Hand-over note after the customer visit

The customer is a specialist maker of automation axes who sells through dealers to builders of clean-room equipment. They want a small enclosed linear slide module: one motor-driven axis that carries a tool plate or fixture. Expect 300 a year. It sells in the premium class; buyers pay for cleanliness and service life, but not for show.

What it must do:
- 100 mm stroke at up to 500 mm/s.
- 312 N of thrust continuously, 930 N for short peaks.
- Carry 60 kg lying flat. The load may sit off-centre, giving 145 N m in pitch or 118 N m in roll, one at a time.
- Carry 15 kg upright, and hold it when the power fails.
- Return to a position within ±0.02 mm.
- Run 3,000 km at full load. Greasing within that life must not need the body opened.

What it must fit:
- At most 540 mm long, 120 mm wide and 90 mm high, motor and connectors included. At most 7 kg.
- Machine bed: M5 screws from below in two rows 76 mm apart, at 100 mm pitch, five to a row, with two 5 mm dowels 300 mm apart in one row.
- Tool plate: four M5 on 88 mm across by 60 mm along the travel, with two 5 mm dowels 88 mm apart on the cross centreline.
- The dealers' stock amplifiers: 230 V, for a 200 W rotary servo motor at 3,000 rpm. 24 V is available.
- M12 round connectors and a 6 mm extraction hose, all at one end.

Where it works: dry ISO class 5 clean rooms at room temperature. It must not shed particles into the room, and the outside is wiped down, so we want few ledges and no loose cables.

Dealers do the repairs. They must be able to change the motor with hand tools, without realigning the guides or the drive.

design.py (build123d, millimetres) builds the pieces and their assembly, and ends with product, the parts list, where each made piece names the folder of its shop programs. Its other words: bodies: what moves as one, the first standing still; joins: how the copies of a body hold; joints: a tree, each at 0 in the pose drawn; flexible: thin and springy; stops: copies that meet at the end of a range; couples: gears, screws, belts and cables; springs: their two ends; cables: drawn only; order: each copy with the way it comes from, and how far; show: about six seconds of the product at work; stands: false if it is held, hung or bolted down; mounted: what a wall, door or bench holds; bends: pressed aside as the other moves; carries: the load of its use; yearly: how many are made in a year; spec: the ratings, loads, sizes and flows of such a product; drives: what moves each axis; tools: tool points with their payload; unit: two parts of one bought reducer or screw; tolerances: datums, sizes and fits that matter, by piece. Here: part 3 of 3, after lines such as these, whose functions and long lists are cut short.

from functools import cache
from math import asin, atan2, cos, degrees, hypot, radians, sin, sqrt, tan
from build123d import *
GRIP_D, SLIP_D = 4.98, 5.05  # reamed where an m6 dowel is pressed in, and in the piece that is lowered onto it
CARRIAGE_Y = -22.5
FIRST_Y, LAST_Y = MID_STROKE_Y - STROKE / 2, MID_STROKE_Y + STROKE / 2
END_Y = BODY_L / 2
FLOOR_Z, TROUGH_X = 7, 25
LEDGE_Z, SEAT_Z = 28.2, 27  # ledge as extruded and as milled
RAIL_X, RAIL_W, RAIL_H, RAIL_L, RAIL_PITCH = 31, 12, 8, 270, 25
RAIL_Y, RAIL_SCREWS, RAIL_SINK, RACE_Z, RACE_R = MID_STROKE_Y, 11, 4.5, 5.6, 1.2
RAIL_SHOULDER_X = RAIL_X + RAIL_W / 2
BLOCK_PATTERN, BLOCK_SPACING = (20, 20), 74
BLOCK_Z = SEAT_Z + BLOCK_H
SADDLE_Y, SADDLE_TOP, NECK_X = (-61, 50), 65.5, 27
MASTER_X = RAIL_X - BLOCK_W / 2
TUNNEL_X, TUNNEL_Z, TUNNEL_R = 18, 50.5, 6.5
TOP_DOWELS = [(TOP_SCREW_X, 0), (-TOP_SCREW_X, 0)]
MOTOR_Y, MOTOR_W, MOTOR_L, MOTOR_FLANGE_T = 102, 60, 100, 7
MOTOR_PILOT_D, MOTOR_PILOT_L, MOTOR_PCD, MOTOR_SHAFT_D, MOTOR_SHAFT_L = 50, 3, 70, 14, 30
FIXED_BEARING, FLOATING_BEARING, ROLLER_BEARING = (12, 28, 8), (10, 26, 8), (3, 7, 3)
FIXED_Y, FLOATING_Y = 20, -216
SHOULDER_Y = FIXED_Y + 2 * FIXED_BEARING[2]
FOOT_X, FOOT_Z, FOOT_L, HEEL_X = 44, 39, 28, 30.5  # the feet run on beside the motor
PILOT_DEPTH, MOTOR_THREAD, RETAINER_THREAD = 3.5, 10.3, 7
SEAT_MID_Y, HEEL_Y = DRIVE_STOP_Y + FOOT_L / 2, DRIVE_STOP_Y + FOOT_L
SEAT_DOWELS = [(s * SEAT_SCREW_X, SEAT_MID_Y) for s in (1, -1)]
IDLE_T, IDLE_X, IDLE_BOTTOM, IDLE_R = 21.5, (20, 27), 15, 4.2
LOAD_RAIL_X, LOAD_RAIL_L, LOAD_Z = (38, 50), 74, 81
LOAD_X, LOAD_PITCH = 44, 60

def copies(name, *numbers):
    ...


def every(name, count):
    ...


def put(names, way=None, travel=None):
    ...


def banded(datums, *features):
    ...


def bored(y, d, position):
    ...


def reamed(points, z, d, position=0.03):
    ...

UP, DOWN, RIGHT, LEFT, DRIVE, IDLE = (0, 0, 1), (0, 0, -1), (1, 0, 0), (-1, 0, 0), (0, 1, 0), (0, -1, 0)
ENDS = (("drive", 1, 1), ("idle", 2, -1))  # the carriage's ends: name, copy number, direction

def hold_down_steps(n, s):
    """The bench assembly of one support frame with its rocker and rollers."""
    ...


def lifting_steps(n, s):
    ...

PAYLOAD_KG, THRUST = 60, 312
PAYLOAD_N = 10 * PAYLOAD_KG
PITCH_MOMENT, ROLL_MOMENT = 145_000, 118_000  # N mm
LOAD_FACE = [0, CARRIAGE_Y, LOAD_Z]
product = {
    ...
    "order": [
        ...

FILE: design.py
        *[{"group": f"{end} lifting roller", "steps": lifting_steps(n, s)} for end, n, s in ENDS],
        {"group": "carriage top", "steps": [
            put("Carriage top-1"),
            *[put(f"@{end} lifting roller", UP, 20) for end, _, _ in ENDS],
            put(every("Lifting axle", 2), RIGHT, 100)]},
        put("@carriage top", UP, 15),
        put(every("Carriage top screw, thread lock", 4), UP, 20),
        put("Dust strip-1", UP, 20),
        *[step for end, n, s in ENDS for step in ({"group": f"{end} hold-down", "steps": hold_down_steps(n, s)}, put(f"@{end} hold-down", UP, 20))],
        put(every("Frame screw, thread lock", 4), UP, 15),
        put(every("Strip clamp", 2), UP, 10),
        put(every("Clamp screw", 4), UP, 15),
        # The strip is set by its crown, and the anchor locked, before the caps and the cover go on
        put(every("Anchor cap", 3), DRIVE, 5),
        put("Carriage cover-1", UP, 20),
        put(copies("Carriage cover screw, thread lock", 1, 2), RIGHT, 10),
        put(copies("Carriage cover screw, thread lock", 3, 4), LEFT, 10),
    ],
    "show": [
        {"move": {"travel": LAST_Y - CARRIAGE_Y}, "seconds": 0.8},
        {"move": {"travel": FIRST_Y - CARRIAGE_Y}, "seconds": 1.6},
        {"move": {"travel": LAST_Y - CARRIAGE_Y}, "seconds": 1.2},
        {"move": {"travel": FIRST_Y - CARRIAGE_Y}, "seconds": 1.2},
        {"move": {"travel": 0}, "seconds": 1.2},
    ],
    "carries": [{"on": ["Carriage top-1"], "newtons": PAYLOAD_N}],
    "stands": False,
    "mounted": ["Base profile-1"],
    "spec": {
        "grams": 6400,
        "volts": 230, "watts": 200, "rpm": 3000,
        "loads": [  # thrust, then the payload far enough out to give the permitted moments
            {"on": "Carriage top-1", "newtons": THRUST, "way": DRIVE, "at": LOAD_FACE},
            {"on": "Carriage top-1", "newtons": PAYLOAD_N, "way": DOWN, "at": [0, CARRIAGE_Y + PITCH_MOMENT / PAYLOAD_N, LOAD_Z]},
            {"on": "Carriage top-1", "newtons": PAYLOAD_N, "way": DOWN, "at": [ROLL_MOMENT / PAYLOAD_N, CARRIAGE_Y, LOAD_Z]}],
        "mates": [["Carriage top-1", "M5"], ["Base profile-1", "M5"]],
    },
    "tolerances": {
        # The rail shoulders are parallel within 0.01; an error in their distance is taken up by the screw holes of the -x blocks
        "Base profile": banded([[0, 0, 0], [RAIL_SHOULDER_X, RAIL_Y, (SEAT_Z + LEDGE_Z) / 2], [0, -END_Y, FLOOR_Z / 2]],
                               *[{"at": [s * (TROUGH_X + 2), RAIL_Y, SEAT_Z], "place": 0.02, "ra": 1.6} for s in (1, -1)],
                               {"at": [-RAIL_SHOULDER_X, RAIL_Y, (SEAT_Z + LEDGE_Z) / 2], "place": 0.02}, *reamed(SEAT_DOWELS, SEAT_Z - 4, GRIP_D, 0.04)),
        "Motor seat": banded([[FOOT_X - 1, SEAT_MID_Y - 4, SEAT_Z], *[[x, y + SLIP_D / 2, SEAT_Z + 4] for x, y in SEAT_DOWELS]], *reamed(SEAT_DOWELS, SEAT_Z + 4, SLIP_D),
                             bored((FIXED_Y + SHOULDER_Y) / 2, FIXED_BEARING[1], 0.03), bored(MOTOR_Y - PILOT_DEPTH / 2, MOTOR_PILOT_D, 0.05)),
        "Floating bearing block": banded([[FOOT_X - 1, -IDLE_T / 2, SEAT_Z], [FOOT_X - 1, 0, SEAT_Z + 4]], bored(-IDLE_T / 2, FLOATING_BEARING[1], 0.03)),
        "Saddle": banded([[RAIL_X, 0, BLOCK_Z], [MASTER_X, -BLOCK_SPACING / 2, BLOCK_Z - 4], [0, SADDLE_Y[0], TUNNEL_Z]], *reamed(TOP_DOWELS, SADDLE_TOP - 4, GRIP_D)),
        "Carriage top": banded([[0, 0, SADDLE_TOP], *[[x, y + SLIP_D / 2, SADDLE_TOP + 4] for x, y in TOP_DOWELS]], *reamed(TOP_DOWELS, SADDLE_TOP + 4, SLIP_D),
                               *[{"at": [s * LOAD_X, LOAD_PITCH / 4, LOAD_Z], "place": 0.03, "ra": 1.6} for s in (1, -1)]),
    },
}
